Hello,

We sell handling equipment from a catalogue to small packing shops and technical colleges. Many of them stack cartons and trays by hand, and we want to offer them a four-axis palletizing robot arm. We expect to sell 300 a year.

It must carry 6 kg, gripper included, at a reach of 1,000 mm from its turning axis. The load has to stay level wherever the arm goes, because trays are open. We need at least 140 degrees of turn to each side, at 180 degrees a second or more. Customers run two shifts in dry halls with cardboard dust, at 5 to 40 °C.

The arm bolts to a plinth with a top 350 mm square, and should weigh no more than 75 kg, so that a workshop hoist can set it down. Grippers fit the ISO 9409-1-40-4-M6 face, and need a 6 mm air line and eight signal wires close by. Supply is single-phase 230 V, 2 kW.

ISO 10218-1 applies. If the power fails, the arm must hold its load. The three main axes need mechanical stops at both ends that catch the loaded arm at full speed. After a two-month shutdown it must start work without being homed again.

The arm should cost us no more than 5,000 euros to make, without its control cabinet, which we buy separately.

We have lathes, machining centres, welding, an assembly hall and a few printers. Around us are sheet metal shops, iron and light-metal foundries of most kinds, moulders, extruders, forges, platers and painters, and we buy drives, bearings and standard parts from the trade.

Please send us a proposal.

Kind regards,
Product management

---

## What 6 kg at one metre asks of the joints

I split the reach into 115 mm from waist to shoulder, 520 mm of lower arm and 372 mm of forearm. Two-shift work means that weight must be held within the rated torque, not the peak.

- **Elbow:** load and wrist give (6 + 4) × 9.81 × 0.372 = 36.5 N m, and the 4.3 kg forearm adds 7. That makes 44 N m.
- **Shoulder:** the load alone gives 6 × 9.81 × 0.884 = 52 N m. With the arm's own weight I estimate 152 N m.
- **Tool axis:** it stays vertical, so weight puts no torque on it.

Every kilogram at the wrist costs the shoulder 8.7 N m. That rules most of the layout.

## Keeping trays level without a fifth drive

| Choice | Taken | Alternative | Why it loses |
|---|---|---|---|
| Level tool | two tie rods and a three-cornered elbow plate | driven wrist pitch | another motor, reducer and brake, at the costliest place for weight and against the 5,000 euro aim |
| Elbow drive | on the elbow axis | motor on the turret, with crank and third rod | relieves the shoulder of 2.95 × 9.81 × 0.512 = 15 N m of drive weight and of the elbow's 44 N m, but adds a crank, a rod and their joints, and by my estimate the shoulder stays within its rating without them |
| Elbow motor | frameless, hollow | 80 frame servo | 153 mm long even in its short series, and its solid shaft blocks the way for leads |
| Elbow reducer | strain wave, 2.05 kg | cycloidal, 4.7 kg | adds 13 N m at the shoulder, which has only 15 to spare |

The rear rod parallels the lower arm and the front rod the forearm, so the plate and the wrist never tilt. The rear pins lie 180 mm behind and 82 mm above their joints. From 30 degrees back to 80 forward, the rod's lever then never falls below 112 mm, and on the struck rear buffer, at 35 degrees back, it is still 100. On the struck forward buffer, at 87 degrees, it is 91. A pin equally far out but level with the joint would have 198 × cos 80° = 34 mm left. The front pins stand 170 mm above their joints, which leaves 85 mm with the forearm 60 degrees down.

## Four drives

| Axis | Motor and ratio | Speed | Rated | Needed for weight |
|---|---|---|---|---|
| Waist | 750 W, 81:1 | 220 deg/s | 145 N m | none |
| Shoulder | 750 W, 121:1 | 148 deg/s | 167 N m | 152 N m |
| Elbow | 1.4 N m, 80:1 | 220 deg/s | 63 N m | 44 N m |
| Tool | 100 W, 50:1 | 360 deg/s | 11 N m | none |

At the shoulder the motor could give 2.39 × 121 = 289 N m before losses, so the reducer sets the limit. The same holds at the elbow, where the motor gives 1.4 × 80 = 112. Both cycloidal units and both strain wave units bring their own main bearings. The elbow plate turns on two 80 × 100 mm ball bearings, and the wrist on one crossed roller bearing.

## Catching a runaway arm

The stops load the structure harder than work does.

- **Waist:** a lug meets a sleeved steel pin, which bends at 10 kN over 12 mm and so takes 120 J. The pin's block is then replaced.
- **Shoulder:** a steel block carries two polyurethane buffers 92 mm from the axis. At 15 kN they put at most 1,380 N m into the arm. Its tube, 88 mm outside and 76 inside at the neck, sees 46 MPa.
- **Forearm:** a finger on the forearm runs between two buffers on the elbow plate. The rear one is struck with the weight behind it: 10 kN at 72 mm is 720 N m. It can be met from upright to the struck forward buffer, at 80 + 1 + 6 = 87 degrees, where the rear rod's lever is down to 91 mm, so the rod takes up to 7.9 kN. The front one is met against the weight and should give less; with the arm on either struck shoulder buffer, where the lever is 100 mm leaning back and 91 mm forward, this is to be tested. The 14 mm rod buckles at about 14 kN.
- **Elbow folding:** the same finger meets a third buffer on the arm's head.

## Eleven leads across moving joints

Power, encoder, air, signal and earth leads leave a connector box on the pedestal. They cross the waist in one 34.5 mm conduit, looped round the column. Seven climb inside the lower arm. At the elbow, four and an earth wire pass an acetal tube of 18 mm bore, which they fill to 41%. The four go on through the hollow wrist shaft. Glands, inserts or terminals hold the leads on both sides of each joint that they cross, so that they twist or flex only between them.

The encoders keep their turn counts from two lithium cells. Diodes on a small board let one cell be changed while the other holds.

## Castings, bar and sheet at 300 a year

Most housings are needed once per arm. At 300 a year, die-casting tools would weigh on every piece, and milling hollow arms from solid would waste most of the block. Sand casting serves the cost aim best.

| Pieces | Material | Process | What it asks of the shape |
|---|---|---|---|
| Pedestal | ductile iron | sand cast, milled | 8 mm walls, 1 degree of draft |
| Turret, arm ends, wrist housing | aluminium A356 | sand cast, milled | cored rooms, seats reached from few sides |
| Arm sections | aluminium A356 | cored casting, turned flanges | even walls |
| Elbow hub, motor shaft | aluminium 7075-T6 | turned | round, two chuckings |
| Joint covers, brake carrier, bearing cup | aluminium 6061-T6 | turned | holes added on the mill |
| Elbow plate | aluminium 6061-T6 | laser, milled | seat and pin holes in one set-up |
| Waist ring, wrist shaft, tool flange | steel C45 | turned | blackened |
| Tie rods | steel C45 | bright bar, threaded | opposite threads for adjustment |
| Rod pins | alloy steel 42CrMo4 | turned | one size for all four joints |
| Shoulder stop, anchor post | structural steel S355 | laser; drilled and reamed or milled | dowels take the blows |
| Connector box | steel DC01 | laser, bent | clinch nuts in 2 mm sheet |
| Cable guide, cable bush | acetal | turned | smooth bores |

The pedestal is open at the back, so it twists more than a closed column would. I estimate 115 MPa in it at the waist's peak torque, still to be tested. That is why it is ductile iron. The waist's stop brings more, about 10 kN × 90 mm = 900 N m against the drive's 412, and so some 250 MPa. The softest ductile grades yield there, so a stronger grade or thicker walls must be settled before release. Aluminium for the arm's castings keeps the weight on the shoulder down.

Motors, reducers, bearings, rod ends, buffers, glands and connectors are bought.

## Building it, and getting back in

The waist reducer is screwed under the turret and then to the pedestal, by six screws driven from below through a window in the foot. This is done before the foot goes onto its plinth, and a straight driver reaches them again only with the foot lifted. Box, motors and anchor follow, then the arm from shoulder to elbow. The elbow's brake and encoder sit on a carrier and are plugged in before their cover closes. The wrist is built aside and pushed into its bearing. Last, the rods are set to length and level the tool.

Gauge pins through reamed holes zero the waist, shoulder and elbow. Nipples and drain plugs serve the two cycloidal reducers.

## The brief, line by line

| Target | Verdict |
|---|---|
| 6 kg | to be tested: the shoulder holds an estimated 152 of its 167 N m |
| 1,000 mm reach | met: the shoulder stops at 80 degrees, and the tool axis lies 50 mm to the side, so √((115 + 512 + 372)² + 50²) = 1,000; a forearm of 365 mm, with which the links would add up to 1,000, would reach only 993 |
| Level load | by geometry; play in the rod ends to be tested |
| 140 degrees each way, 180 deg/s | met: 160 and 220 |
| 75 kg | to be weighed: a first estimate is 58 kg, and the links taken one by one add up to about 66 |
| 350 mm plinth | met: the foot is about 305 × 280 mm |
| ISO tool face | met for bolts, recess, dowel and rim; the flange is 68 mm wide, on which a gripper that centres on the standard's 50 mm rim wouldn't fit, so that rim stands 6 mm high in front; the flange's eight screws are sunk behind it, and their counterbores leave it eight lands of 12 mm |
| Air and eight wires | met, on the wrist's side; they don't turn with the tool |
| 230 V, 2 kW | to be tested: all motors at rated power together give 2.04 kW before losses, so the controller must still be set to cap the whole draw at 2 kW, which may slow some moves |
| Holding without power | to be tested: the elbow's 1.5 N m brake has 0.55 to hold; the shoulder's must hold 1.26 |
| Stops at both ends | met: however the shoulder stands, the elbow plate's front buffer ends the elbow's stretching 1 degree past the forearm's range, at 45 + 1 = 46 degrees above level; with the shoulder 80 degrees forward the controller's limit is at level, so a runaway twists the leads 46 degrees further, which is to be tested |
| Stops that catch the loaded arm | to be tested; pin and struck buffers are then replaced; the shoulder's rear limit is 30 degrees, as overrun and struck buffer add 5; from a limit of 35 the arm would lean back to 40, where the rear rod's lever is 85 mm and the finger on the forearm's root and the web that carries it, which reach out up to 86, would press on the rod; at 35 degrees 100 − 7 − 86 = 7 mm stay free, which costs some room close to the column |
| Two months without homing | met: 4 × 0.2 mA × 1,440 h = 1.2 of 4.8 Ah; with two shifts on five days, nights and weekends take another 4 × 0.2 mA × 88 h = 0.07 Ah a week, so both cells are changed every six months, when 4.8 − 26 × 0.07 = 3.0 Ah are left |
| Two shifts, dust, 5 to 40 °C | to be tested; drives and bearings are sealed, but the rod ends and the top of the wrist tube are open to dust, and need boots and a lid, which aren't in the model yet |
| ISO 10218-1 | to be assessed |
| 5,000 euros | not costed; tie rods, sand castings and cut sheet serve it |

The thin shoulder margin is the price of having no balancer and of carrying the elbow drive on the arm. It stays open until the links are weighed: if they use it up, the shoulder needs a balancer or a larger reducer.

Please don't release the arm until its stops have been tested: people's safety hangs on a rear rod that stays clear.

design.py (build123d, millimetres) builds the pieces and their assembly, and ends with product, the parts list, where each made piece names the folder of its shop programs. Part 1 of 5:

FILE: design.py
"""Four-axis palletizing robot, 1000 mm reach, 6 kg payload."""

import math
from bisect import bisect
from collections import namedtuple
from functools import cache
from itertools import accumulate

from build123d import *


# ---------------------------------------------------------------- axes and links
SHOULDER_OUT = 115  # waist axis to shoulder axis
SHOULDER_HIGH = 512
LOWER_ARM = 520
FOREARM = 372
DROOP = 28  # forearm below level, degrees
FRONT_LINK = 170  # front rod's pins, straight above elbow and wrist pivot
REAR_LINK = (180, 82)  # rear rod's pins, behind and above shoulder and elbow
LOWER_Y, FORE_Y, WRIST_Y = 95, -12, 50  # planes of lower arm, forearm and flange axis
PLATE_Y, PLATE_T = 62, 12  # front face and thickness of elbow plate and anchor post

# ---------------------------------------------------------------- screws, ISO 4762 and ISO 273
PITCH = {2.5: 0.45, 3: 0.5, 4: 0.7, 5: 0.8, 6: 1, 8: 1.25, 10: 1.5, 14: 2}
TAP_DRILL = {3: 2.5, 4: 3.3, 5: 4.2, 6: 5, 8: 6.8, 10: 8.5}
CLEAR = {3: 3.4, 4: 4.5, 5: 5.5, 6: 6.6, 8: 9, 10: 11}
HEAD = {2.5: 4.5, 3: 5.5, 4: 7, 5: 8.5, 6: 10, 8: 13, 10: 16}
SINK = {3: 6, 4: 8, 5: 10, 6: 11, 8: 15}  # counterbores
KEY = {2.5: 2, 3: 2.5, 4: 3, 5: 4, 6: 5, 8: 6, 10: 8}
LEAD = 0.5  # lead-in chamfer of seats and spigots
EDGE = 0.3  # break of the machined edges that a hand meets
FIT, WIDE_FIT = 0.04, 0.12  # a spigot under its bored H7 seat, and under a milled one of over 100
DRAFT = 1  # degrees, on cast faces along the pull
SLOPE = math.tan(math.radians(DRAFT))
DOWEL, DOWEL_SEAT = 5, 4.98  # the hole in which a dowel is pressed
SHEAR_DOWEL, SHEAR_SEAT, SHEAR_REAM = (10, 26), 9.98, 15  # those that take the stops' blows
DOWEL_PLAY = 0.03  # of the holes that slip over the hub's dowel and the anchor's
POSITION, JIG_POSITION = 0.03, 0.06  # zones in which those dowels' holes lie, from the machines and from a jig
ZERO_PIN, ZERO_DEEP = 5, 10  # each axis is zeroed with a gauge pin through two reamed holes

# A bolt circle: thread, diameter, count, first angle, depth of thread.
Bolts = namedtuple("Bolts", "size pcd count start depth")

# ---------------------------------------------------------------- glands and ports; an insert is drawn with one hole for all its cables
Gland = namedtuple("Gland", "size reach across high bore")
MOTOR_GLAND, LEAD_GLAND, ARM_GLAND = Gland(16, 12, 19, 23, 9), Gland(25, 9, 30, 30, 18), Gland(32, 10, 36, 35, 21)
CONDUIT_GLAND, GLAND_NUT, GLAND_PITCH = Gland(40, 15, 46, 40, 29), (50, 7), 1.5
CONDUIT, CONDUIT_IN = 34.5, 20  # the waist's corrugated polyurethane conduit, which bends to a radius of 50, and how deep it latches in its fittings
CONDUIT_ELBOW = (11, 35, 30)  # neck, bend and socket of the fitting on the box
SADDLE, SADDLE_BORE, SADDLE_HOLES, SADDLE_SINK = (71, 30, 29), 35, 52, 15  # half of a DIN 3015 clamp, group 5
SADDLE_AT, SADDLE_LUG, CONDUIT_TOP = (-26, 126), (10, 141, 8, 18), (35, 188)  # the loop runs from that clamp, on a lug of the far cheek, to a fitting under the anchor's base
Port = namedtuple("Port", "size pitch reach across high nut")
AIR_PORT, SIGNAL_PORT = Port(14, 1, 18, 17, 12, (17, 4)), Port(16, 1.5, 15, 19, 4, (19, 3))  # for the gripper
POWER_CABLE, ENCODER_CABLE, AIR_HOSE, SIGNAL_CABLE, EARTH_WIRE = 8, 6, 6, 5, 3.5
WRIST_POWER, WRIST_ENCODER, POWER_TAIL, ENCODER_TAIL = 6, 5, 4.5, 3  # the wrist's torsion cables, and the elbow's cores where their jackets end

# ---------------------------------------------------------------- servo motors, by frame
Motor = namedtuple("Motor", "frame pilot spigot bolts shaft reach key end flange stack brake encoder inset")
SHOULDER_MOTOR = Motor(80, 70, 3, Bolts(6, 90, 4, 45, 14), 19, 35, 6, (5, 14), 8, 113, 32, 40, 2)  # end: the thread in the shaft's end
WAIST_MOTOR = SHOULDER_MOTOR._replace(stack=95, encoder=26, inset=5.5)  # the short series, whose cap lets the arm's collar pass
WRIST_MOTOR = Motor(40, 30, 2.5, Bolts(4, 46, 4, 45, 9), 8, 25, 3, (3, 8), 5, 62, 28, 25, 1)
PLUG = (11, 12, 18)  # height, width and length of a motor's plug

# ---------------------------------------------------------------- cycloidal reducer 20E, from its output face toward the motor
RV_OUT, RV_BODY, RV_FLANGE, RV_PILOT = 105, 124, 145, 123  # diameters
RV_NOSE, RV_UNDER, RV_SEAT, RV_LONG = 4, 38, 56, 65
RV_CASE = Bolts(6, 135, 16, 11.25, 14)
RV_OUTPUT = Bolts(10, 66, 6, 0, 18)
RV_SPIGOT = 3  # depth of the recess that takes the output
RV_MOTOR = 134  # output face to the motor's flange
GEAR_HUB, SEAL_OD, SEAL_W, SEAL_DEEP = 30, 47, 7, 17  # input gear's hub and its lip seal
GEAR_SEAL = (5.7, 9, 1)  # bonded seal under the input gear's screw, ring and lip as one
CASE_RING, FACE_RING, CORD = 119.8, 40, 2  # O-rings on the pilot and in the output face

# ---------------------------------------------------------------- strain wave units, from the output face toward the motor
Hollow = namedtuple("Hollow", "out body flange under seat long case output centre shaft bore input end rotor")
ELBOW_WAVE = Hollow(76, 90, 115, 12, 21, 48.5, Bolts(4, 102, 12, 15, 13), Bolts(4, 57, 12, 15, 6), 40, 35, 29, 42, 54.5, Bolts(3, 35.5, 6, 0, 4.5))  # closed hollow unit, size 25
Wave = namedtuple("Wave", "out body flange pilot nose under seat long case output cup floor roof centre")
WRIST_WAVE = Wave(58, 68, 90, 66, 4, 31, 43, 62, Bolts(4, 80, 8, 22.5, 14), Bolts(4, 52, 8, 22.5, 10), 51, 24, 52, 20)  # size 20
WRIST_TIES, WRIST_SEAM = Bolts(2.5, 63, 12, 15, 10), 23  # the unit's own screws, in its lower face, and the joint of its bearing
GENERATOR_FLOOR, GENERATOR_WAY = 31, 10  # seat of the wave generator's end screw, and the driver's way to it
MOTOR_RING, TOOL_RING, RING_GROOVE = 32, 24, (2.7, 1.6)  # O-rings that close the unit above and below

# ---------------------------------------------------------------- elbow motor, built into the arm's head; heights as for its reducer
STATOR, STATOR_BORE, STATOR_Z, WINDING = 85, 63, (57, 70), (80.6, 5.5)  # frameless motor 85 x 13
STATOR_SEAT, STATOR_LIP = 85.05, 82.5  # bonded against a shoulder
ROTOR, ROTOR_BORE, ROTOR_Z = 61.8, 51, (55, 72)
SKIRT, SKIRT_Z, DRUM_SINK = 55, 50.5, 11  # the motor shaft's skirt is centred on the reducer's input
LINER = (80.7, 81.7, 8)  # insulates the end turns from the head's bore and the brake's carrier
BRAKE, BRAKE_BORE, BRAKE_Z, BRAKE_DISC = 70, 31, (86, 105), (46, 2, 3)  # the disc: diameter, height in the brake, thickness
NECK, NECK_FLATS, NECK_BORE, NECK_Z = 29, 27, 23, (BRAKE_Z[0], 113)  # the brake's disc slides on the flats
NECK_LEAD, DISC_PLAY = 0.8, 0.15  # lead-in of the neck and of the disc, and the play between them
CODE_Z, CODE_HUB, CODE_DISC, CODE_GAP = BRAKE_Z[1] + 0.5, (37, 6), (46, 1.5), 0.5  # the encoder's ring, on the shaft's end
BRAKE_BOLTS, READER_T = Bolts(3, 62, 3, 30, 7), 2.5
READER_Z = CODE_Z + CODE_HUB[1] + CODE_DISC[1] + CODE_GAP
READER_SOCKET, READER_TURN, READER_R = (8, 12, 6), 100, 24  # its mouth looks along the board
MOTOR_SOCKET, SOCKET_TURN, SOCKET_LUGS = (11, 16, 20), 228, (29, 22, 2)  # on the brake's back; its foot: length, screws' spacing, thickness
LEAD_R, LEAD_ANGLE, LEAD_WAY, STATOR_LEAD = 30, 60, 10, 180  # the glands lie to either side; the stator's leads rise through the carrier and a notch of the brake
LEAD_BUSH = (8, 10.05, 12, 1)  # bore, outside, and flange of the bush that lines their way
BRAKE_PILOT, WINDING_ROOM, SHAFT_WAY, BRAKE_RIM = (88, 2), (84, 5), 34, 3  # of the brake's carrier, whose rim centres the brake inside it and the cover outside
CAN, CAN_BORE, CAN_ROOF_Z, CAN_END, CAN_MOUTH = 86, 76, 138, 12, 4  # the elbow cover's cup, and the radius of its mouth

# ---------------------------------------------------------------- pedestal
FOOT_X, FOOT_Y, FOOT_R = (-130, 170), 140, 20
FOOT_UNDER, FOOT_TOP, FOOT_PAD = 9, 19, 62
ANCHOR, ANCHOR_IN = 14, 22  # holes for M12 anchors, in from the edges
FOOT_WINDOWS = [(-14, 112, 120, 30), (119, 62, 76, 15)]  # centre, length, width and corner: the way in for the driver, and one under the box
COLUMN_FRONT, COLUMN_Y, COLUMN_WALL, COLUMN_BEVEL, COLUMN_WINDOW = -91, 84, 8, 10, 70
CHEEK = [(68, 14), (68, 41, 8), (-17, 128, 25), (-17, 230, 28), (40, 245, 12), (40, 272)]
TOE = 8  # fillet along the foot of each cheek
HEEL = 18  # radius in which the rear end of each cheek runs into the foot
HEAD_WEB, HEAD_WEB_R = (24, 16), 4  # behind the near slot, it ties the cheek's upper end to the head's top
TOP_X, TOP_Y, TOP_R, TOP_UNDER, TOP_EDGE, PEDESTAL_HIGH = 120, 103, 16, 267, 2, 308
SLOT_Z, SLOT_HIGH, SLOT_LONG, TOP_RIM, TOP_POST = 284, 16, (146, 126), 10, 27
TOP_HOLE, TOP_SINK, TOP_HOLE_IN = 11, (20, 4), 20
TOP_POCKETS = [(-97, 0, 28, 116), (97, 0, 28, 116), (0, -87, 140, 16)]  # centre and size
POCKET_DEEP, POCKET_R = 6, 7.5
RING_OD, RING_T, RING_SPIGOT, RING_DEEP = 148, 10, 100, 8
RING_BOLTS = Bolts(6, 130, 12, 15, 16)
RING_SINK, RING_SKIRT = 6.5, 60
DRAIN, DRAIN_COLLAR, DRAIN_RING = 10, 14, (10.2, 14, 1)  # DIN 908 M10x1 on a copper ring
# The waist's stop is met 2 degrees past the range. Its pin bends at 10 kN, so that 12 mm take the 120 J of the loaded arm at full speed; the block is then changed from the side
STOP_Y, STOP_FOOT, STOP_PIN, STOP_BOSS = 90, (26, 24, 34), (20, 52, 1.5), (54, 68)  # foot: its pocket; pin: diameter, height, root radius; boss: width, inner face
STOP_SCREWS, STOP_SINK, STOP_THREAD = (-9, -25), 9, 12
STOP_SLEEVE, STOP_LUG = (19.5, 30, 50), (26, 14)  # the buffer that is stretched over the pin, and the cast lug under the turret that meets it

# ---------------------------------------------------------------- connector box
SHEET, SHEET_R = 2, 2
BOX_X, BOX_Y, BOX_TOP = (44, 167), 69, 161
BOX_LONG, BOX_HIGH = BOX_X[1] - BOX_X[0], BOX_TOP - FOOT_TOP
LIP, LIP_Y, RELIEF = 16, 62, (2, 4)  # the cover's rear lip
FRONT_LIP, LIP_PLAY = 22, 1  # closes the box above a front wall that clears the brake's punch
CHASSIS_Y, CORNER = BOX_Y - SHEET - 0.3, 3
LIP_SCREWS, LIP_DOWN, CLINCH_HOLE = (-35, 35), 11, 5.4
SOCKET_Y, SOCKET_Z = 35, 78
SOCKET_FLANGE, SOCKET_HOLES, SOCKET_CUT, SOCKET_HIGH = (43, 93, 4), (32, 83), (35, 65), 27  # size 10B bulkhead housing
INSERT_BACK = 12
LEVER = [(14, 7, 3), (40, 6, 4), (52, 20), (57, 28), (66, 28), (66, 32), (55, 35), (46, 45, 8), (30, 50, 8), (15, 48, 3), (15, 38, 2), (22, 35, 1), (28, 39, 2), (33, 32, 3), (27, 21, 4), (14, 16, 3)]
GLAND_AT, GLAND_TAB, GLAND_NOTCH = (56, 37), (64, 64), 56  # the harness leaves on the far side
BOX_PORTS = [(AIR_PORT, 112), (SIGNAL_PORT, 18)]  # between the connectors
CELL_D, CELL_LONG = 14.5, 50.5  # ER14505
CLIP_BAND, CLIP_WIDE = 1.6, 12  # P-clips
TAG, TAG_LONG, TAG_WASHER = 0.8, 18, (5.3, 10, 0.6)  # earth terminal; its washer's teeth are drawn flat
CELL_SCREWS = [(32, -36), (32, 36)]  # these also hold the cells' clips
FLOOR_SCREWS, EARTH_SCREW = [(106, -54), (106, 54)], (66, -52)
BOARD, BOARD_R, BOARD_T, BOARD_HOLES, BOARD_AT, STANDOFF = (44, 64), 2, 1.6, (36, 56), 70, (4.2, 8)
CELL_HEADER, OUTPUT_HEADER = (-15, 12), (15, 0)

# ---------------------------------------------------------------- turret, from the underside of its dish
WAIST_OUTPUT = PEDESTAL_HIGH + RING_T
RECESS = 11  # the waist reducer's flange lies this deep in the dish
TURRET_Z = WAIST_OUTPUT + RV_SEAT - RECESS
PAD_TOP = RECESS + RV_MOTOR - RV_SEAT
AXIS_Z = SHOULDER_HIGH - TURRET_Z
DISH_R = 95
DISH = [(0, 0), (DISH_R - 3, 0), (DISH_R, 5, 4), (DISH_R, 23, 7), (76, 26, 3), (74, 40, 9), (30, 46), (0, 46)]
APRON = [(-50, -78), (-122, -42, 15), (-134, 0), (-132, 37, 4), (-55, 74)]  # joins dish and shoulder plate
APRON_TOP, APRON_RISE = 24, 20
PAD, PAD_R, PAD_SIDE = 40, 6, -43
HOUSING_R, HOUSING_FRONT, HOUSING_BACK = 74, -12, 38
HOUSING_HEEL, HOUSING_SOLE = (-130, 21), 6
DOME_FACE = 33
DOME = [(0, 5), (70, 5), (69.5, 12.5), (57, 21, 8), (56, DOME_FACE, 3), (0, DOME_FACE)]  # the shoulder motor's boss, toward the viewer
MOTOR_Y = HOUSING_BACK - (RV_MOTOR - RV_SEAT)
RIB_X, RIB_T, RIB_Y = -111, 9, -31
WAIST_ROOM = [(0, 0), (52, 0), (52, 19, 4), (29, 24, 5), (29, 50, 6), (19, 57), (19, 80), (0, 80)]  # grease rooms, from the reducer's seat
SHOULDER_ROOM = [(0, 0), (52, 0), (52, 38, 10), (19, 57), (19, 80), (0, 80)]
BACK_POCKET, BACK_POCKET_DEEP = [(-122, 38, 5), (-84, 38, 5), (-84, 66, 5), (-137, 66, 5)], 30
EYE_SEAT, EYE_BOSS, EYE_THREAD = 80, 24, 19
WAIST_GREASE, SHOULDER_GREASE, NIPPLE_THREAD = (-16, 53), 48, 8  # nipples: on the pad's front, and an angled one beside the shoulder motor
MARK_R, WAIST_ZERO, MARK = 89, 251, (205, 5, 6)  # two holes in the dish's rim: the first stands over one in the pedestal at the waist's zero
TICKS, TICK, TICK_Z = range(255, 286, 5), (8, 1.5, 1), 9  # a scale of 5 degrees on the rim
APRON_SCREWS, APRON_THREAD = [(-105, -36, 11), (-91, -38, 6.5)], 9  # they close the threads for a transport bracket
BUTTRESS_X, BUTTRESS_Z, BUTTRESS_BEVEL = (-24, 76), (20, 43), 13  # behind the pad: the anchor's post is bolted to it above the second height
BUTTRESS_Y, BUTTRESS_CUT = (-2, PLATE_Y + 3), ([(59, -20), (87, 45)], 20)  # as cast, and the cutter that takes off its near corner
POST_SCREWS, POST_DOWELS, POST_THREAD = [(x, z) for x in (8, 45) for z in (57, 77)], [(-11, 66), (64, 66)], 21
LEAD_CLIP, CLIP_SCREW, CLIP_THREAD = 14.2, (47.5, 10), 10  # holds the shoulder motor's leads on the buttress

# ---------------------------------------------------------------- buffered stops, met 1 degree past the controller's limits
Buffer = namedtuple("Buffer", "d high stud reach")
SHOULDER_RANGE, ELBOW_RANGE, FOREARM_RANGE, OVERRUN = (-30, 80), (-32, 108), (-60, 45), 1  # the forearm's: above level
# With the load at full speed, the forward buffer takes 58 J in a third of its height, at 15 kN; the rear one 35 J in 6 mm, at 14 kN.
FORWARD_BUFFER, BACK_BUFFER, SHOULDER_BUFFER_R = Buffer(30, 30, 8, 10), Buffer(30, 20, 8, 10), 92
STOP_SEATS = [(-15, FORWARD_BUFFER.high), (16, 11)]  # each runs along a ray from the shoulder's axis, so far above it
STOP_T, STOP_STEP, STOP_NOSE, STOP_LEG = 25, 10, 76, (30, 95, 186)  # the block is stepped to lie on the post; its leg's back, foot and top
STOP_BOLTS, STOP_DOWELS = [(14, 129), (14, 151)], [(14, 107), (14, 173)]
# The forearm brings 23 J. The buffers on the elbow plate pass up to 6.5 kN to the rear rod; the one on the arm's head stops it in 5 degrees, at 9 kN, before the flange reaches the arm's foot.
ELBOW_BUFFER, ELBOW_BUFFER_R, FOLD_BUFFER, FOLD_BUFFER_R = Buffer(16, 10, 5, 8), 72, Buffer(20, 20, 6, 10), 76
FINGER_TURN, FINGER_R, FINGER_WIDE, FINGER_Y = 115, (66, 82), 36, (58.5, 109)  # on the forearm's root; it reaches past the elbow plate into a channel of the arm's head
ELBOW_ZERO_R, ELBOW_ZERO_AT = 74, -10  # the finger's pin hole stands over one in the head at this angle of the elbow

# ---------------------------------------------------------------- anchor of the rear rod, in the turret's sizes
BASE_T, BASE_R, BASE_X, BASE_Y, BASE_Z, BASE_DROP = 6, 8, (80, 148), (22, 100), 35, 36
BASE_ARM = 31  # half the width of the arm that holds the conduit's upper fitting
POST_PIN, POST_FOOT = (REAR_LINK[0] - SHOULDER_OUT, AXIS_Z + REAR_LINK[1]), BASE_Z + BASE_T
POST_TAB, TAB_PLAY = (87, 103, POST_FOOT - 5), 0.3  # stands in a slot of the base for welding
POST_FRONT, POST_UNDER = -2, BUTTRESS_Z[1] + 2
POST = [(BUTTRESS_X[0], POST_UNDER, 4), (BASE_X[0] - 2, POST_UNDER), (BASE_X[0] + 2, POST_FOOT), (POST_TAB[0], POST_FOOT), (POST_TAB[0], POST_TAB[2]), POST_TAB[1:], (POST_TAB[1], POST_FOOT),
        (108, POST_FOOT), (108, 116, 2), (124, POST_FOOT), (134, POST_FOOT), (148, 55, 5), (110, 219), (110, 248, 14), (47, 248, 17), (47, 225, 10),
        (POST_FRONT, 187, 8), (POST_FRONT, 97, 20), (BUTTRESS_X[0], 75, 4)]  # its front half lies behind the waist motor
POST_WINDOW, POST_GLAND = [(36, 132, 8), (78, 132, 8), (78, 207, 8), (36, 175, 8)], (62, 108)  # the gland grips the leads of both turret motors
STRUT_FOOT, STRUT_LEAN, STRUT_LONG, STRUT_WIDE, STRUT_LEG = (135, POST_FOOT + 3), 13.5, 187, 40, 17
STRUT_HOLES, STRUT_HOLE_OUT = (35, 155), 11
CARRIER_T, CARRIER_R, CARRIER_Y, CARRIER_WIDE = 5, 6, 88, 24
CARRIER_X, CARRIER_RUN, CARRIER_FALL, CARRIER_HOOK = 106, 82, 50, 20
CARRIER_HOLES, HOSE_AT, HOSE_HOLE = (8, 22), 60, 8

# ---------------------------------------------------------------- arm castings: x toward the silver section, y along the joint axis
Collar = namedtuple("Collar", "outer seat deep bore bolts neck belly flute cutter wall")
LOWER_COLLAR = Collar(120, 114, 8, 90, Bolts(5, 104, 16, 11.25, 10), 88, 104, 95, 84, 5)
FORE_COLLAR = Collar(98, 93, 8, 68, Bolts(4, 85, 16, 11.25, 9), 72, 86, 78.6, 72, 4.5)
FLUTES, LAND = 8, 4  # LAND: turned neck behind each flange
COLLAR_DOWEL, COLLAR_DOWEL_SEAT, COLLAR_REAM = (4, 12), 3.98, 8  # one dowel clocks each flange, so that the joints' axes are parallel
WALL = 8
FOOT_HUB, FOOT_FACE, HEAD_HUB, HEAD_FACE = 71, 128, 64, 118
FLARE, FULL = 90, 5  # length over which a hub flows into its collar; fullness of the hub's section
FOOT_MOUNT = HOUSING_BACK + RV_SEAT - LOWER_Y
FOOT_FRONT, FOOT_CLEAR, FOOT_POCKET, FOOT_WALL, POCKET_CORNER = -16, 80, 64, 13, 2
FOOT_WASHER = (10.5, 18, 1.6)  # spreads each output screw's load over the aluminium
EAR_R, EAR_WIDE, EAR_WEB, EAR_ROOT = 108, (22, 44), 12, 4  # the foot's ear meets the shoulder's forward buffer; its width at tip and root
EAR_Y, EAR_TIP = (-51, 12), -12  # its back falls from the hub to its tip
NECK_NICK = (-53, [(108, -45), (108, -29)], 20)  # lets the neck pass the waist motor's corner while the rear buffer gives
SHOULDER_ZERO, SHOULDER_ZERO_AT = (100, 165), 40  # its pin hole stands over one in the turret at this angle of the shoulder
DUCT, DUCT_Y, DUCT_TURN, DUCT_PLUG = 7, 6, -150, (8, 1, 10)  # the shoulder's old grease leaves at the outside of the hub
COVER_Y, COVER_R, COVER_T, COVER_WAY, COVER_WALL, COVER_BOSS = 54, 53, 7, 42.5, 10, (44, 16)  # far side
COVER_SCREWS, COVER_SINK = [(x, z) for x in (-24, 24) for z in (-41, 41)], 4.2
CAN_SCREWS = [(z, x) for x, z in COVER_SCREWS]  # the elbow cover's lie between those of the brake's carrier
ELBOW_OUTPUT = PLATE_Y + PLATE_T + 1
HEAD_FRONT, HEAD_LEDGE, HEAD_RECESS, HEAD_WALL = -18, 88, 59, 20
HEAD_DRIVE = ELBOW_OUTPUT - LOWER_Y
HEAD_SEAT = HEAD_DRIVE + ELBOW_WAVE.seat
HEAD_COVER_WALL, HEAD_GLAND, HEAD_SPOT, HEAD_EAR = 17, 76, 43, (16, 12)
HEAD_SPOT_RISE = 3.5  # the gland's seat lies so far above the cover's, so that a spanner takes its hexagon
CHANNEL_R, CHANNEL_FLOOR, CHANNEL_SPAN, CHANNEL_CUTTER = (64.5, 84.5), 3.5, 88, 16  # milled, for the forearm's finger
HEAD_LUG, HEAD_LUG_BACK = [(-12, 50), (-27.5, 70, 10), (-28, 89, 2), (-43, 89, 8), (-54, 28)], 22  # as cast; it carries the buffer that ends the elbow's folding
HEAD_EARTHS, EARTH_FLAT, EARTH_BOSS = [(62, -31), (62, 31)], (14, 24), (18, 12)  # two studs on the far side, on bare flats

# ---------------------------------------------------------------- elbow
Bearing = namedtuple("Bearing", "bore outer wide ball count")
PLATE_BEARING = Bearing(80, 100, 10, 5, 24)  # 6816
GUIDE_BEARING = Bearing(20, 32, 7, 3.5, 13)  # 6804
PLATE_HUB, PLATE_EYES, PLATE_SWEEPS = 64, (20, 17), (57, 200, 75)
CUP_BODY, CUP_LIP, CUP_LIP_T, CUP_FLANGE, CUP_IN = 108, 95, 3, 8, 9
CUP_BOLTS = Bolts(4, 118, 12, 5, 9)
CUP_GAP = 0.15  # under the cup's flange; its screws close it, and so nip the outer rings between the lips
PLATE_SPRING = (80.5, 88, 0.8, 2)  # bore, outside, sheet and fitted height of the wave spring behind the inner rings; 3.6 high when free
BEARING_Y = PLATE_Y + CUP_IN - 2 * PLATE_BEARING.wide
HUB_IN, HUB_COLLAR, HUB_SPIGOT, HUB_SINK = 6, 88, 2.5, 19
HUB_LONG = ELBOW_OUTPUT - BEARING_Y + HUB_IN
HUB_R, HUB_TURNS, HUB_THREAD, HUB_REAM = 19, range(80, 281, 40), (6, 14), 8  # the screws lie where a driver reaches them through the root's open end, the dowel opposite
GUIDE, GUIDE_BORE, GUIDE_STEM = 22, 18, 21  # cable guide through the elbow: seat, bore and stem
GUIDE_COLLAR, GUIDE_OUT = (26, 3), 16  # its collar is shut in between hub and forearm root
GUIDE_GROWTH = 1  # its far end stops so much short in its bearing, since acetal grows in the warm drive
GUIDE_LONG = GUIDE_OUT + HUB_LONG + CAN_ROOF_Z + GUIDE_BEARING.wide - GUIDE_GROWTH
ROOT_R, ROOT_BACK, ROOT_FACE = 58, -74, 62
ROOT_SIDE = [(56, ROOT_BACK), (ROOT_R, -10, 300), (57, 22, 50), (49.5, 47, 20), (49.5, 55), (52, 56)]  # swells, and narrows to a rim round the collar
ROOT_SCOOP = [(23, -66), (-50, -6, 30), (-72, 60)]  # the open rear end, from above
SCALLOP = 11  # the scoop's feather edge is blunted, over the two foremost screws and between them
ROOT_BOSS = BEARING_Y - FORE_Y
ROOT_FLOOR, ROOT_SEAT, ROOT_WAY = 42, (68, 20, 27), 23  # screw seat inside the root: width, cutter, end
BULKHEAD, BULKHEAD_EARTH = 10, (-23.5, 0)  # the floor of the collar's seat holds the harness's gland and the forearm's earth screw

# ---------------------------------------------------------------- wrist
Crossed = namedtuple("Crossed", "bore outer wide pitch roller")
WRIST_BEARING, PINCH = Crossed(40, 65, 10, 52, 3.8), 0.1  # crossed rollers; both seats are so much shorter than their rings
TIP_R, TIP_FRONT, TIP_BACK, TIP_FACE, TIP_LEDGE, TIP_WALL = 54, -50, 5, 98, 78, 7
TIP_RECESS, TIP_LIP, TIP_BOSS = (70, 7), (57, 3), 42
TIP_BEARING = TIP_BACK - TIP_RECESS[1] - TIP_LIP[1]
TIP_CLAMP = TIP_BEARING - WRIST_BEARING.wide + PINCH
CLAMP_BOLTS, CLAMP_OD, CLAMP_T = Bolts(4, 74, 8, 22.5, 10.5), 83, 3
CAP_D, CAP_T, CAP_SKIN, CAP_RIM = 100, 8, 2.5, 6
CAP_SCREWS, CAP_PRY = (200, 290), (245, 5)  # set screws under the rim, and a hole between them to lever the cap out
WRIST_R, WRIST_UNDER, WRIST_FLOOR = 54, -54, 14
RIM_HIGH, RIM_RISE = 80, 0.6
WRIST_NOTCH = (20, -10, 48)  # where the forearm's collar swings
LEVER_SIDE, LEVER_EYE = [(46, 92), (28, 114, 40), (22, FRONT_LINK)], 22
LEVER_FLAT, NUT_SEAT = 116, 28
LEVER_Y, LEVER_SWELL = 46, (60, 31)  # the lever's flat face; where its back starts to rise, and its half width
PIVOT_BOSS, PIVOT_FACE, PIVOT_BACK = 35, -55, -39
WRIST_PORTS, PORT_X, PORT_PAD, PORT_SPOT = [(AIR_PORT, -12), (SIGNAL_PORT, 14)], 24, (39, 56, 58), 24  # on a pad of the far side: width, face, height
WRIST_ZERO = (49.5, 4, 8)  # in the underside, for the pin of a gauge on the tool flange
SHAFT_BOLTS, SHAFT_FLANGE, SHAFT_T, SHAFT_SINK = Bolts(4, 55, 8, 22.5, 14), 67, 8, 4.2
SHAFT_BORE, SHAFT_SHOULDER, SHAFT_PILOT, SHAFT_SPIGOT = 24, 46, 35, 5
SHAFT_JOURNAL = WRIST_Y + PIVOT_FACE - FORE_Y - TIP_BEARING
SHAFT_END = SHAFT_JOURNAL + WRIST_BEARING.wide - PINCH
END_BOLTS, END_OD, END_T, END_SINK = Bolts(3, 33, 8, 0, 9), 47, 6, 3.2  # the clamp on the inner ring
BUSH, BUSH_BORE, BUSH_LONG, BUSH_FLANGE, BUSH_MOUTH = 24.06, 21, 28, (31, 2), 4  # lines the shaft's bore and the clamp's, with a rounded mouth
GRIP, GRIP_T, GRIP_SEAT, GRIP_WAY, GRIP_HOLES = 35.1, 8, 12, 29, (12, 7.4)  # a rubber insert is pressed into the shaft's seat, and the spigot squeezes it round the leads by 1
TOOL_D, TOOL_T, TOOL_SINK, TOOL_SPIGOT = 68, 18, 11, 3
TOOL_RIM = (50, 6)  # diameter and height of the rim on which grippers centre; the screws are sunk behind it, and their counterbores notch it
TOOL_BOLTS, TOOL_RECESS, TOOL_DOWEL = Bolts(6, 40, 4, 45, TOOL_T), (25, 6), 6  # ISO 9409-1-40-4-M6

# ---------------------------------------------------------------- tie rods
ROD_CHAMFER = 1.5
ROD, ROD_THREAD, ROD_IN = 14, 28, 18  # bar, thread at each end, and how much of it is screwed in
EYE_BORE, EYE_BALL, EYE_WIDE, EYE_D, EYE_T, EYE_SHANK, EYE_LONG, EYE_TAPPED = 14, 25.4, 19, 34, 13.5, 20, 57, 25  # ISO 12240-4, series K
EYE_HEX = (22, 8)  # across flats and length
JAM_NUT, SHIM = (21, 7), 1.5
PIN_HEAD, PIN_THREAD, PIN_TAIL, PIN_SOCKET = (18, 4), 10, 17, (6, 5)
PIN_GRIP = EYE_WIDE + SHIM + PLATE_T
PIN_SHANK = PIN_GRIP - 0.5

BASE, TOP = (Align.CENTER, Align.CENTER, Align.MIN), (Align.CENTER, Align.CENTER, Align.MAX)


# ================================================================ features
def outline(points):
    """A face through (u, v) corners; a third number rounds that corner."""
    with BuildSketch() as sketch:
        with BuildLine():
            Polyline(*[p[:2] for p in points], close=True)
        make_face()
        for u, v, radius in [p for p in points if len(p) > 2]:
            fillet(sketch.vertices().sort_by_distance((u, v, 0))[0], radius)
    face = sketch.face()
    return face if face.normal_at().Z > 0 else -face


def turned(points, plane=Plane.XY, mode=Mode.ADD):
    """Revolves a half section of (radius, height) corners about the plane's normal."""
    revolve(plane.location * Plane.XZ.location * outline(points), Axis(plane.origin, plane.z_dir), mode=mode)


def prism(points, plane, amount, mode=Mode.ADD, **more):
    extrude(plane * outline(points), amount, mode=mode, **more)


def facing(origin, normal, x=None):
    """A machined face: its normal points out of the metal."""
    return Plane(origin, x or ((0, 1, 0) if normal[0] else (1, 0, 0)), normal)


def polar(radius, degrees):
    return radius * math.cos(math.radians(degrees)), radius * math.sin(math.radians(degrees))


def spots(bolts):
    return [polar(bolts.pcd / 2, bolts.start + 360 * k / bolts.count) for k in range(bolts.count)]


def swung(degrees, points):
    """Corners that are given along a ray at this angle and to its left."""
    c, s = polar(1, degrees)
    return [(u * c - v * s, u * s + v * c, *more) for u, v, *more in points]


def grid(u, v):
    return [(a * u / 2, b * v / 2) for a, b in ((-1, -1), (1, -1), (1, 1), (-1, 1))]


def places(plane, points):
    return [plane.location * Pos(u, v) for u, v in points]


def drill(plane, points, diameter, depth):
    with Locations(*places(plane, points)):
        Cylinder(diameter / 2, depth, align=TOP, mode=Mode.SUBTRACT)


def tap(plane, points, size, depth):
    """Blind threads, drilled two pitches deeper."""
    drill(plane, points, size, depth)
    drill(plane, points, TAP_DRILL[size], depth + 2 * PITCH[size])


def cut(floor, ends, wide, high):
    """What an end mill takes between two points, from its floor upward."""
    a, b = (Vector(*end) for end in ends)
    with BuildSketch(floor) as path:
        SlotCenterPoint((a + b) / 2, b, wide)
    extrude(path.sketch, high, mode=Mode.SUBTRACT)


def spigot(diameter):
    """The radius that goes into a seat."""
    return (diameter - (FIT if diameter <= 100 else WIDE_FIT)) / 2


def seat(plane, diameter, depth):
    """A fitted bore with its lead-in."""
    r = diameter / 2
    turned([(0, 0), (r + LEAD, 0), (r, -LEAD), (r, -depth), (0, -depth)], plane, Mode.SUBTRACT)


def ring_groove(bore, face, way):
    """Corners of an O-ring's groove in a face, outward."""
    r, (wide, deep) = bore / 2, RING_GROOVE
    return [(r, face), (r, face + way * deep), (r + wide, face + way * deep), (r + wide, face)]


def mirrored(points):
    return [*points, *[(-p[0], *p[1:]) for p in points[::-1] if p[0]]]


def from_behind(points):
    """(x, z) points, as a face that looks toward +y has them."""
    return [(x, -z) for x, z in points]


def ridged(x0, x1, half, radius):
    """A plan with round corners whose ends fall away from the parting by the draft."""
    return [(x0, -half, radius), (x1, -half, radius), (x1 + SLOPE * half, 0), (x1, half, radius), (x0, half, radius), (x0 - SLOPE * half, 0)]


def hub_section(x, half_y, half_z, full):
    """The two halves of a section across x: an ellipse at full = 2, nearly square at 6."""
    turns = [k * math.pi / 400 for k in range(401)]
    edges = []
    for side in (1, -1):
        fine = [Vector(x, half_y * math.copysign(abs(math.cos(t)) ** (2 / full), math.cos(t)), side * half_z * round(math.sin(t), 12) ** (2 / full)) for t in turns]
        run = [0, *accumulate((b - a).length for a, b in zip(fine, fine[1:]))]
        marks = [(bisect(run, s := run[-1] * k / 16) - 1, s) for k in range(1, 16)]
        points = [fine[0], *(fine[i] + (fine[i + 1] - fine[i]) * ((s - run[i]) / (run[i + 1] - run[i])) for i, s in marks), fine[-1]]
        ways = [Vector(0, 0, way * side * run[-1] / 16) for way in (1, -1)]
        edges.append(Edge.make_spline(points, ways, parameters=list(range(17)), scale=False))
    return edges


@cache
def flared(hub, collar, length, stock=0):
    """A round hub about y that flows into a tube along x."""
    ease = lambda t: (1 + math.cos(math.pi * min(t, 1))) / 2
    rows = [(length + stock) * k / 12 for k in range(13)]
    neck = Solid.make_loft([Wire(hub_section(x, collar, collar + (hub - collar) * ease(x / FLARE), 2 + (FULL - 2) * ease(x / length))) for x in rows])
    half = Face(Wire([hub_section(0, collar, hub, FULL)[0], Edge.make_line((0, -collar, 0), (0, collar, 0))]))
    return neck.fuse(Solid.revolve(half, 180, Axis((0, 0, 0), (0, -1, 0))))


BACK = facing((0, 0, 0), (0, 1, 0))  # heights along +y
ALONG = facing((0, 0, 0), (1, 0, 0))  # heights along +x


def collar_seat(face, collar):
    """Recess, threads and dowel hole for the flange of a silver section."""
    floor = ALONG.offset(face - collar.deep)
    seat(ALONG.offset(face), collar.seat, collar.deep)
    tap(floor, spots(collar.bolts), collar.bolts.size, collar.bolts.depth)
    drill(floor, [(collar.bolts.pcd / 2, 0)], COLLAR_DOWEL_SEAT, COLLAR_REAM)


# ================================================================ pedestal and connector box
PEDESTAL_TOP = Plane.XY.offset(PEDESTAL_HIGH)
ANCHORS = [(x, side * (FOOT_Y - ANCHOR_IN)) for x in (FOOT_X[0] + ANCHOR_IN, FOOT_X[1] - ANCHOR_IN) for side in (-1, 1)]
ANCHOR_FACE = Plane.XY.offset(FOOT_TOP + SLOPE * ANCHOR_IN)
TOP_HOLES = grid(2 * (TOP_X - TOP_HOLE_IN), 2 * (TOP_Y - TOP_HOLE_IN))
BOX_SCREWS = [(BOX_X[0] + x, y) for x, y in [*CELL_SCREWS, *FLOOR_SCREWS, EARTH_SCREW]]
STOP_BACK = facing((0, STOP_Y - STOP_FOOT[1] / 2, PEDESTAL_HIGH), (0, 1, 0))
STOP_HOLES = from_behind([(0, z) for z in STOP_SCREWS])
SADDLE_FACE = facing((SADDLE_AT[0], COLUMN_Y, SADDLE_AT[1]), (0, 1, 0))
SADDLE_SCREWS = [(side * SADDLE_HOLES / 2, 0) for side in (-1, 1)]


def stop_pocket():
    half, back = STOP_FOOT[0] / 2, STOP_BACK.origin.Y
    return [(-half, back, 5.5), (half, back, 5.5), (half, TOP_Y + 12, 5.5), (-half, TOP_Y + 12, 5.5)]


def pedestal_outside(stock=0):
    """Foot, column and head, parted at y = 0; the two rails under the foot become its four pads."""
    with BuildPart() as outside:
        rise = SLOPE * FOOT_Y
        prism([(-FOOT_Y, FOOT_UNDER), (0, FOOT_UNDER - rise), (FOOT_Y, FOOT_UNDER), (FOOT_Y, FOOT_TOP), (0, FOOT_TOP + rise), (-FOOT_Y, FOOT_TOP)], Plane.YZ, 200, both=True)
        for x0, x1 in ((FOOT_X[0] - 5, FOOT_X[0] + FOOT_PAD), (FOOT_X[1] - FOOT_PAD, FOOT_X[1] + 5)):
            prism([(x0, -FOOT_Y), (x1, -FOOT_Y), (x1 + rise, 0), (x1, FOOT_Y), (x0, FOOT_Y), (x0 - rise, 0)], Plane.XY.offset(-2 * stock), FOOT_UNDER + 1 + 2 * stock)
        prism(ridged(*FOOT_X, FOOT_Y, FOOT_R), Plane.XY, 30, Mode.INTERSECT, both=True)
        with BuildPart():
            (end, sole), *rising = CHEEK
            heel = [(end + HEEL + 4, sole), (end + HEEL + 4, FOOT_TOP), (end, FOOT_TOP, HEEL)]
            prism([(COLUMN_FRONT - 5, sole), *heel, *rising, (COLUMN_FRONT - 5, CHEEK[-1][1])], Plane.XZ, COLUMN_Y, both=True)
            front = [(0, COLUMN_FRONT - SLOPE * COLUMN_Y), (COLUMN_Y - COLUMN_BEVEL, COLUMN_FRONT, 4), (COLUMN_Y, COLUMN_FRONT + COLUMN_BEVEL, 4), (COLUMN_Y, 100)]
            prism([(p[1], p[0], *p[2:]) for p in mirrored(front)], Plane.XY, PEDESTAL_HIGH, Mode.INTERSECT)
        (x, z), (edge, high, radius, root), throat = SADDLE_AT, SADDLE_LUG, CHEEK[2][0]
        prism([(x, z - 40), (edge, z - 40), (edge, high, radius), (throat, high, root), (throat, high + 2 * root), (x, high + 2 * root)], Plane.XZ.offset(-COLUMN_Y), COLUMN_WALL)
        toe = [(COLUMN_Y + TOE, FOOT_TOP - 2), (COLUMN_Y + TOE, FOOT_TOP + 1), (COLUMN_Y - 1, FOOT_TOP + TOE + 2)]
        prism(mirrored(toe), Plane.YZ.offset(COLUMN_FRONT + COLUMN_BEVEL + 3), CHEEK[0][0] - COLUMN_FRONT - COLUMN_BEVEL - 3)
        with BuildPart():
            prism(ridged(-TOP_X, TOP_X, TOP_Y, TOP_R), Plane.XY.offset(TOP_UNDER - 5), 60)
            under = TOP_UNDER - SLOPE * TOP_Y
            prism([(-TOP_Y, TOP_UNDER), (0, under), (TOP_Y, TOP_UNDER), (TOP_Y, PEDESTAL_HIGH + stock), (0, PEDESTAL_HIGH + stock + SLOPE * TOP_Y * bool(stock)), (-TOP_Y, PEDESTAL_HIGH + stock)], Plane.YZ, 200, Mode.INTERSECT, both=True)
    return outside.part


def pedestal_room():
    """The cored room: between the cheeks, inside the head, and the slots and windows."""
    inner, front = COLUMN_Y - COLUMN_WALL, COLUMN_FRONT + COLUMN_WALL
    with BuildPart() as room:
        plan = lambda end: [(front, -inner, 8), (end, -inner), (end, inner), (front, inner, 8)]
        prism(plan(FOOT_X[1] + 10), Plane.XY.offset(FOOT_TOP), TOP_UNDER - 6 - FOOT_TOP)
        prism(plan(TOP_X - TOP_RIM), Plane.XY.offset(TOP_UNDER - 10), SLOT_Z - TOP_UNDER + 10)
        a, b = TOP_X - TOP_RIM, TOP_Y - TOP_RIM
        quarter = [(a, b - TOP_POST, 4), (a - TOP_POST, b - TOP_POST, 6), (a - TOP_POST, b, 4)]
        half = [(p[0], -p[1], p[2]) for p in quarter[::-1]] + quarter
        prism(mirrored(half), Plane.XY.offset(SLOT_Z - SLOT_HIGH / 2 - 1), SLOT_HIGH + 2)
        for plane, length, reach in ((Plane.XZ, SLOT_LONG[0], TOP_Y), (Plane.YZ, SLOT_LONG[1], TOP_X)):
            with BuildSketch(plane):
                with Locations((0, SLOT_Z)):
                    SlotOverall(length, SLOT_HIGH)
            extrude(amount=reach + 10, both=True)
        with Locations((0, 0, SLOT_Z - SLOT_HIGH / 2 - 1)):
            Cylinder(RING_SKIRT, SLOT_HIGH + 4, align=BASE, mode=Mode.SUBTRACT)
            Cylinder(RING_SPIGOT / 2 + 2, SLOT_HIGH + 2, align=BASE)
        with Locations((0, STOP_BOSS[1], SLOT_Z)):
            Box(STOP_BOSS[0], TOP_Y, 2 * (SLOT_Z - TOP_UNDER), align=(Align.CENTER, Align.MIN, Align.CENTER), mode=Mode.SUBTRACT)
        with BuildSketch(Plane.XY.offset(TOP_UNDER)):
            with Locations((CHEEK[-1][0], -COLUMN_Y)):
                RectangleRounded(*HEAD_WEB, HEAD_WEB_R, align=(Align.MAX, Align.MIN))
        extrude(amount=2 * (SLOT_Z - TOP_UNDER), mode=Mode.SUBTRACT)
        with BuildSketch(Plane.YZ.offset(front + 5)):
            with Locations((0, FOOT_TOP + 5)):
                RectangleRounded(COLUMN_WINDOW, TOP_UNDER - FOOT_TOP - 12, 8, align=(Align.CENTER, Align.MIN))
        extrude(amount=-COLUMN_WALL - 15)
        with BuildSketch(Plane.XY.offset(-8)):
            for x, *size in FOOT_WINDOWS:
                with Locations((x, 0)):
                    RectangleRounded(*size)
        extrude(amount=FOOT_TOP + 12)
    return room.part


@cache
def make_pedestal():
    with BuildPart() as pedestal:
        add(pedestal_outside())
        chamfer(pedestal.faces().sort_by(Axis.Z)[-1].edges(), TOP_EDGE)
        add(pedestal_room(), mode=Mode.SUBTRACT)
        with Locations((sum(FOOT_X) / 2, 0)):
            Box(400, 2 * (FOOT_Y - FOOT_PAD), FOOT_UNDER, align=BASE, mode=Mode.SUBTRACT)  # leaves four pads
        chamfer(pedestal.edges(Select.LAST).filter_by(Axis.X).group_by(Axis.Z)[0], EDGE)
        with Locations(*places(ANCHOR_FACE.offset(1), ANCHORS)):
            CounterSinkHole(ANCHOR / 2, ANCHOR / 2 + LEAD + 1, FOOT_TOP + 3, 90)
        drill(Plane.XY.offset(FOOT_TOP), BOX_SCREWS, 5, FOOT_TOP)
        skin = PEDESTAL_HIGH - SLOT_Z
        seat(PEDESTAL_TOP, RING_SPIGOT, skin - 2)
        drill(PEDESTAL_TOP, spots(RING_BOLTS), RING_BOLTS.size, skin)
        prism(stop_pocket(), PEDESTAL_TOP, -STOP_FOOT[2], Mode.SUBTRACT)
        prism(stop_pocket(), PEDESTAL_TOP.offset(-EDGE), EDGE, Mode.SUBTRACT, taper=-45)
        tap(STOP_BACK, STOP_HOLES, 6, STOP_THREAD)
        drill(SADDLE_FACE, SADDLE_SCREWS, 6, COLUMN_WALL + 3)
        drill(PEDESTAL_TOP, [polar(MARK_R, WAIST_ZERO)], ZERO_PIN, skin)
        drill(PEDESTAL_TOP, TOP_HOLES, *TOP_SINK)
        chamfer(pedestal.edges(Select.LAST).group_by(Axis.Z)[-1], EDGE)
        drill(PEDESTAL_TOP, TOP_HOLES, TOP_HOLE, PEDESTAL_HIGH - TOP_UNDER + 2)
        with BuildSketch(PEDESTAL_TOP):
            for x, y, long, wide in TOP_POCKETS:
                with Locations((x, y)):
                    RectangleRounded(long, wide, POCKET_R)
        extrude(amount=-POCKET_DEEP, mode=Mode.SUBTRACT)
        chamfer(pedestal.edges(Select.LAST).group_by(Axis.Z)[-1], EDGE)
    return pedestal.part


def waist_ring_section():
    r, s, p, top = RING_OD / 2, spigot(RING_SPIGOT), RV_OUT / 2, RING_T + RV_SPIGOT
    return [(0, -RING_DEEP), (s - LEAD, -RING_DEEP), (s, LEAD - RING_DEEP), (s, 0), (r - LEAD, 0), (r, LEAD), (r, top - 1.5), (r - 1.5, top), (p + LEAD, top), (p, top - LEAD), (p, RING_T), (0, RING_T)]


@cache
def make_waist_ring():
    top = Plane.XY.offset(RING_T + RV_SPIGOT)
    with BuildPart() as ring:
        turned(waist_ring_section())
        drill(top, spots(RING_BOLTS), SINK[RING_BOLTS.size], RING_SINK)
        drill(top, spots(RING_BOLTS), CLEAR[RING_BOLTS.size], 30)
        drill(top, spots(RV_OUTPUT), CLEAR[RV_OUTPUT.size], 30)
        drill(top, [(0, 0)], DRAIN, 30)
    return ring.part

def stop_plan():
    """The foot, 0.1 narrower than its pocket."""
    half, y = STOP_FOOT[0] / 2 - 0.05, STOP_FOOT[1] / 2
    return [(-half, -y, 6), (half, -y, 6), (half, y, 1), (-half, y, 1)]


STOP_FRONT = facing((0, STOP_FOOT[1] / 2, 0), (0, 1, 0))


@cache
def make_stop_block():
    d, high, root = STOP_PIN
    with BuildPart() as block:
        prism(stop_plan(), Plane.XY, -STOP_FOOT[2])
        turned([(0, -1), (d / 2 + 1.8, -1), (d / 2 + 1.8, 0), (d / 2, 0, root), (d / 2, high - LEAD), (d / 2 - LEAD, high), (0, high)])
        drill(STOP_FRONT, STOP_HOLES, SINK[6], STOP_SINK)
        drill(STOP_FRONT, STOP_HOLES, CLEAR[6], STOP_FOOT[1])
    return block.part


def bent(corners, thick, radius):
    """The section of a bent strip; corners run along its outside, which turns to the right."""
    ways = [(Vector(*b) - Vector(*a)).normalized() for a, b in zip(corners, corners[1:])]
    sides = [Vector(w.Y, -w.X) for w in ways]
    inward = [sides[0], *((a + b) / (1 + a.dot(b)) for a, b in zip(sides, sides[1:])), sides[-1]]
    inside = [(u + thick * n.X, v + thick * n.Y) for (u, v), n in zip(corners, inward)]
    rounded = lambda line, r: [line[0], *[(*p, r) for p in line[1:-1]], line[-1]]
    return rounded(corners, radius + thick) + rounded(inside, radius)[::-1]


BOX_REAR = facing((BOX_LONG, 0, 0), (1, 0, 0))
SOCKETS = [(-SOCKET_Y, SOCKET_Z), (SOCKET_Y, SOCKET_Z)]
SOCKET_SCREWS = [(y + u, z + v) for y, z in SOCKETS for u, v in grid(*SOCKET_HOLES)]
LIP_HOLES = [(y, BOX_HIGH - LIP_DOWN) for y in LIP_SCREWS]
STANDOFFS = [(BOARD_AT + x, y) for x, y in grid(*BOARD_HOLES)]
GLAND_FACE = facing((GLAND_AT[0], CHASSIS_Y, GLAND_AT[1]), (0, 1, 0))
WALL_HIGH = (BOX_HIGH - FRONT_LIP + 4, BOX_HIGH - SHEET - SHEET_R)  # front and rear


@cache
def make_box_chassis():
    """Floor, front and rear wall, and the tab for the gland."""
    wide, high = GLAND_TAB
    with BuildPart() as chassis:
        prism(bent([(BOX_LONG, WALL_HIGH[1]), (BOX_LONG, 0), (0, 0), (0, WALL_HIGH[0])], SHEET, SHEET_R), Plane.XZ, CHASSIS_Y, both=True)
        chamfer(chassis.edges().filter_by(Axis.X).filter_by(lambda e: e.center().Z > BOX_HIGH / 2), CORNER)
        with Locations((GLAND_AT[0], CHASSIS_Y)):
            Box(wide + 2 * RELIEF[0], 2 * (RELIEF[1] + SHEET), 10, mode=Mode.SUBTRACT)
        prism(bent([(CHASSIS_Y, high), (CHASSIS_Y, 0), (CHASSIS_Y - 10, 0)], SHEET, SHEET_R), Plane.YZ.offset(GLAND_AT[0]), wide / 2, both=True)
        drill(GLAND_FACE, [(0, 0)], CONDUIT_GLAND.size + 0.5, SHEET)
        for port, z in BOX_PORTS:
            drill(BOX_REAR, [(0, z)], port.size + 0.3, SHEET)
        with BuildSketch(BOX_REAR):
            with Locations(*SOCKETS):
                RectangleRounded(*SOCKET_CUT, 3)
        extrude(amount=-SHEET, mode=Mode.SUBTRACT)
        drill(BOX_REAR, SOCKET_SCREWS + LIP_HOLES, CLINCH_HOLE, SHEET)
        drill(Plane.XY.offset(SHEET), [*CELL_SCREWS, *FLOOR_SCREWS, EARTH_SCREW], CLEAR[5], SHEET)
        drill(Plane.XY.offset(SHEET), STANDOFFS, STANDOFF[0], SHEET)
    return chassis.part


@cache
def make_box_cover():
    """Top, sides and the lips over both walls; the origin lies on its top face, at the front."""
    with BuildPart() as cover:
        prism(bent([(-BOX_Y, -BOX_HIGH), (-BOX_Y, 0), (BOX_Y, 0), (BOX_Y, -BOX_HIGH)], SHEET, SHEET_R), Plane.YZ, BOX_LONG)
        chamfer(cover.edges().filter_by(Axis.Y).group_by(Axis.Z)[0], CORNER)
        with Locations((0, 0), (BOX_LONG, 0)):
            Box(2 * RELIEF[1], 2 * (LIP_Y + RELIEF[0]), 10, mode=Mode.SUBTRACT)
        prism(bent([(-SHEET - LIP_PLAY, -FRONT_LIP), (-SHEET - LIP_PLAY, 0), (BOX_LONG + SHEET, 0), (BOX_LONG + SHEET, -LIP)], SHEET, SHEET_R), Plane.XZ, LIP_Y, both=True)
        drill(BOX_REAR.offset(SHEET), [(y, -LIP_DOWN) for y in LIP_SCREWS], CLEAR[4], SHEET)
        with BuildSketch(Plane.XZ.offset(-BOX_Y)):
            with Locations((GLAND_AT[0], -BOX_HIGH)):
                SlotCenterToCenter(2 * GLAND_AT[1], GLAND_NOTCH, rotation=90)
        extrude(amount=SHEET, mode=Mode.SUBTRACT)
    return cover.part


@cache
def make_battery_board():
    with BuildPart() as board:
        with BuildSketch():
            RectangleRounded(*BOARD, BOARD_R)
        extrude(amount=BOARD_T)
        drill(Plane.XY.offset(BOARD_T), grid(*BOARD_HOLES), 3.2, BOARD_T)
    return board.part


# ================================================================ turret
WAIST_SEAT = facing((0, 0, RECESS), (0, 0, -1))
WAIST_PAD = Plane.XY.offset(PAD_TOP)
SHOULDER_SEAT = facing((-SHOULDER_OUT, HOUSING_BACK, AXIS_Z), (0, 1, 0))
SHOULDER_PAD = facing((-SHOULDER_OUT, MOTOR_Y, AXIS_Z), (0, -1, 0))
EYE_FACE = Plane((-SHOULDER_OUT, 0, AXIS_Z + EYE_SEAT))
POST_SEAT, BUTTRESS_STEP = facing((0, PLATE_Y, 0), (0, 1, 0)), Plane.XY.offset(BUTTRESS_Z[1])
MARK_FACE = Plane.XY.offset(APRON_TOP + 3)
UNDERSIDE = facing((0, 0, 0), (0, 0, -1))
PILOT_DEEP = RV_LONG - RV_SEAT + 1
NIPPLES = [(facing((WAIST_GREASE[0], -PAD, WAIST_GREASE[1]), (0, -1, 0)), 26), (facing((SHOULDER_GREASE - SHOULDER_OUT, -DOME_FACE, AXIS_Z), (0, -1, 0)), 42)]  # with the depth of their ducts
APRON_SEATS = [facing(point, (0, 0, -1)) for point in APRON_SCREWS]
TICK_FLOORS = [facing((x, y + TICK[2], TICK_Z), (0, -1, 0)) for x, y in (polar(DISH_R, a) for a in TICKS)]
TURRET_ZERO = from_behind([polar(SHOULDER_ZERO[0], SHOULDER_ZERO[1] + 90 + SHOULDER_ZERO_AT)])


def stop_lug(deep):
    """Under the dish, opposite the stop block."""
    with BuildPart() as lug:
        turned([(RV_FLANGE / 2, 2), (RV_FLANGE / 2, -deep), (DISH_R - 3, -deep), (DISH_R - 3, 2)])
        Box(STOP_LUG[0], DISH_R, 3 * deep, align=(Align.CENTER, Align.MAX, Align.CENTER), mode=Mode.INTERSECT)
    return lug.part


def housing_outline():
    """The shoulder plate from the front: round above, falling on a tangent to its heel."""
    centre = Vector(-SHOULDER_OUT, AXIS_Z)
    heel = Vector(*HOUSING_HEEL) - centre
    tangent = math.degrees(math.atan2(heel.Y, heel.X) - math.acos(HOUSING_R / heel.length))
    start, end = (centre + Vector(*polar(HOUSING_R, a)) for a in (tangent, 0))
    with BuildSketch() as plate:
        with BuildLine():
            ThreePointArc(start, centre + Vector(0, HOUSING_R), end)
            FilletPolyline(end, (end.X, HOUSING_SOLE), (-DISH_R + 5, HOUSING_SOLE), HOUSING_HEEL, start, radius=12)
        make_face()
    return Plane.XZ * plate.face()


def drafted(face, front, back):
    """A face on the parting at y = 0, drawn out to both sides with draft."""
    for way, reach in ((-1, -front), (1, back)):
        if reach:
            extrude(face if face.normal_at().Y * way > 0 else -face, reach, taper=DRAFT)


def buttress(top):
    """Stands on the parting, and stays outside the sweep of the foot's ear."""
    (x0, x1), z = BUTTRESS_X, BUTTRESS_Z[0]
    drafted(Plane.XZ * outline([(x0, z), (x1, z), (x1, top), (x0 + BUTTRESS_BEVEL + top - PAD_TOP, top), (x0, PAD_TOP - BUTTRESS_BEVEL)]), *BUTTRESS_Y)


@cache
def turret_outside():
    front = facing((-SHOULDER_OUT, 0, AXIS_Z), (0, -1, 0))
    with BuildPart() as turret:
        drafted(housing_outline(), HOUSING_FRONT, HOUSING_BACK)
        fillet(turret.faces().sort_by(Axis.Y)[0].edges(), 3)
        turned(DOME, front)
        with BuildSketch(front.offset(-MOTOR_Y)):
            RectangleRounded(2 * PAD, 2 * PAD, PAD_R)
        extrude(amount=MOTOR_Y + 18, taper=-DRAFT)
        turned(DISH)
        with BuildPart():
            prism(APRON, Plane.XY, APRON_TOP + 5)
            turned([(0, 1), (DISH_R - 4, 1), (140, 1 + APRON_RISE), (140, APRON_TOP - 1), (70, APRON_TOP + 3), (0, APRON_TOP + 3)], mode=Mode.INTERSECT)
        prism(ridged(-PAD - 2, PAD, PAD, PAD_R), Plane.XY.offset(30), PAD_TOP - 30)
        drafted(Plane.XZ * outline([(RIB_X + u, AXIS_Z / 2 - 15 + v) for u, v in grid(RIB_T, AXIS_Z - 66)]), RIB_Y, 0)
        with Locations(EYE_FACE):
            Cylinder(EYE_BOSS / 2, 12, align=TOP)
        buttress(PAD_TOP + 3)
        prism(BACK_POCKET, Plane.XZ.offset(-HOUSING_BACK), BACK_POCKET_DEEP, Mode.SUBTRACT, taper=2)
    return turret.part


def drive_seats(reducer, motor, room):
    """What a cycloidal reducer and its motor need: grease room, pilots, seal seat and threads."""
    turned([(p[0], -p[1], *p[2:]) for p in room], reducer, Mode.SUBTRACT)
    seat(reducer, RV_PILOT, PILOT_DEEP)
    tap(reducer, spots(RV_CASE), RV_CASE.size, RV_CASE.depth)
    seat(motor, WAIST_MOTOR.pilot, WAIST_MOTOR.spigot + 1)
    seat(motor.offset(-WAIST_MOTOR.spigot - 1), SEAL_OD, SEAL_DEEP - WAIST_MOTOR.spigot - 1)
    tap(motor, spots(WAIST_MOTOR.bolts), WAIST_MOTOR.bolts.size, WAIST_MOTOR.bolts.depth)
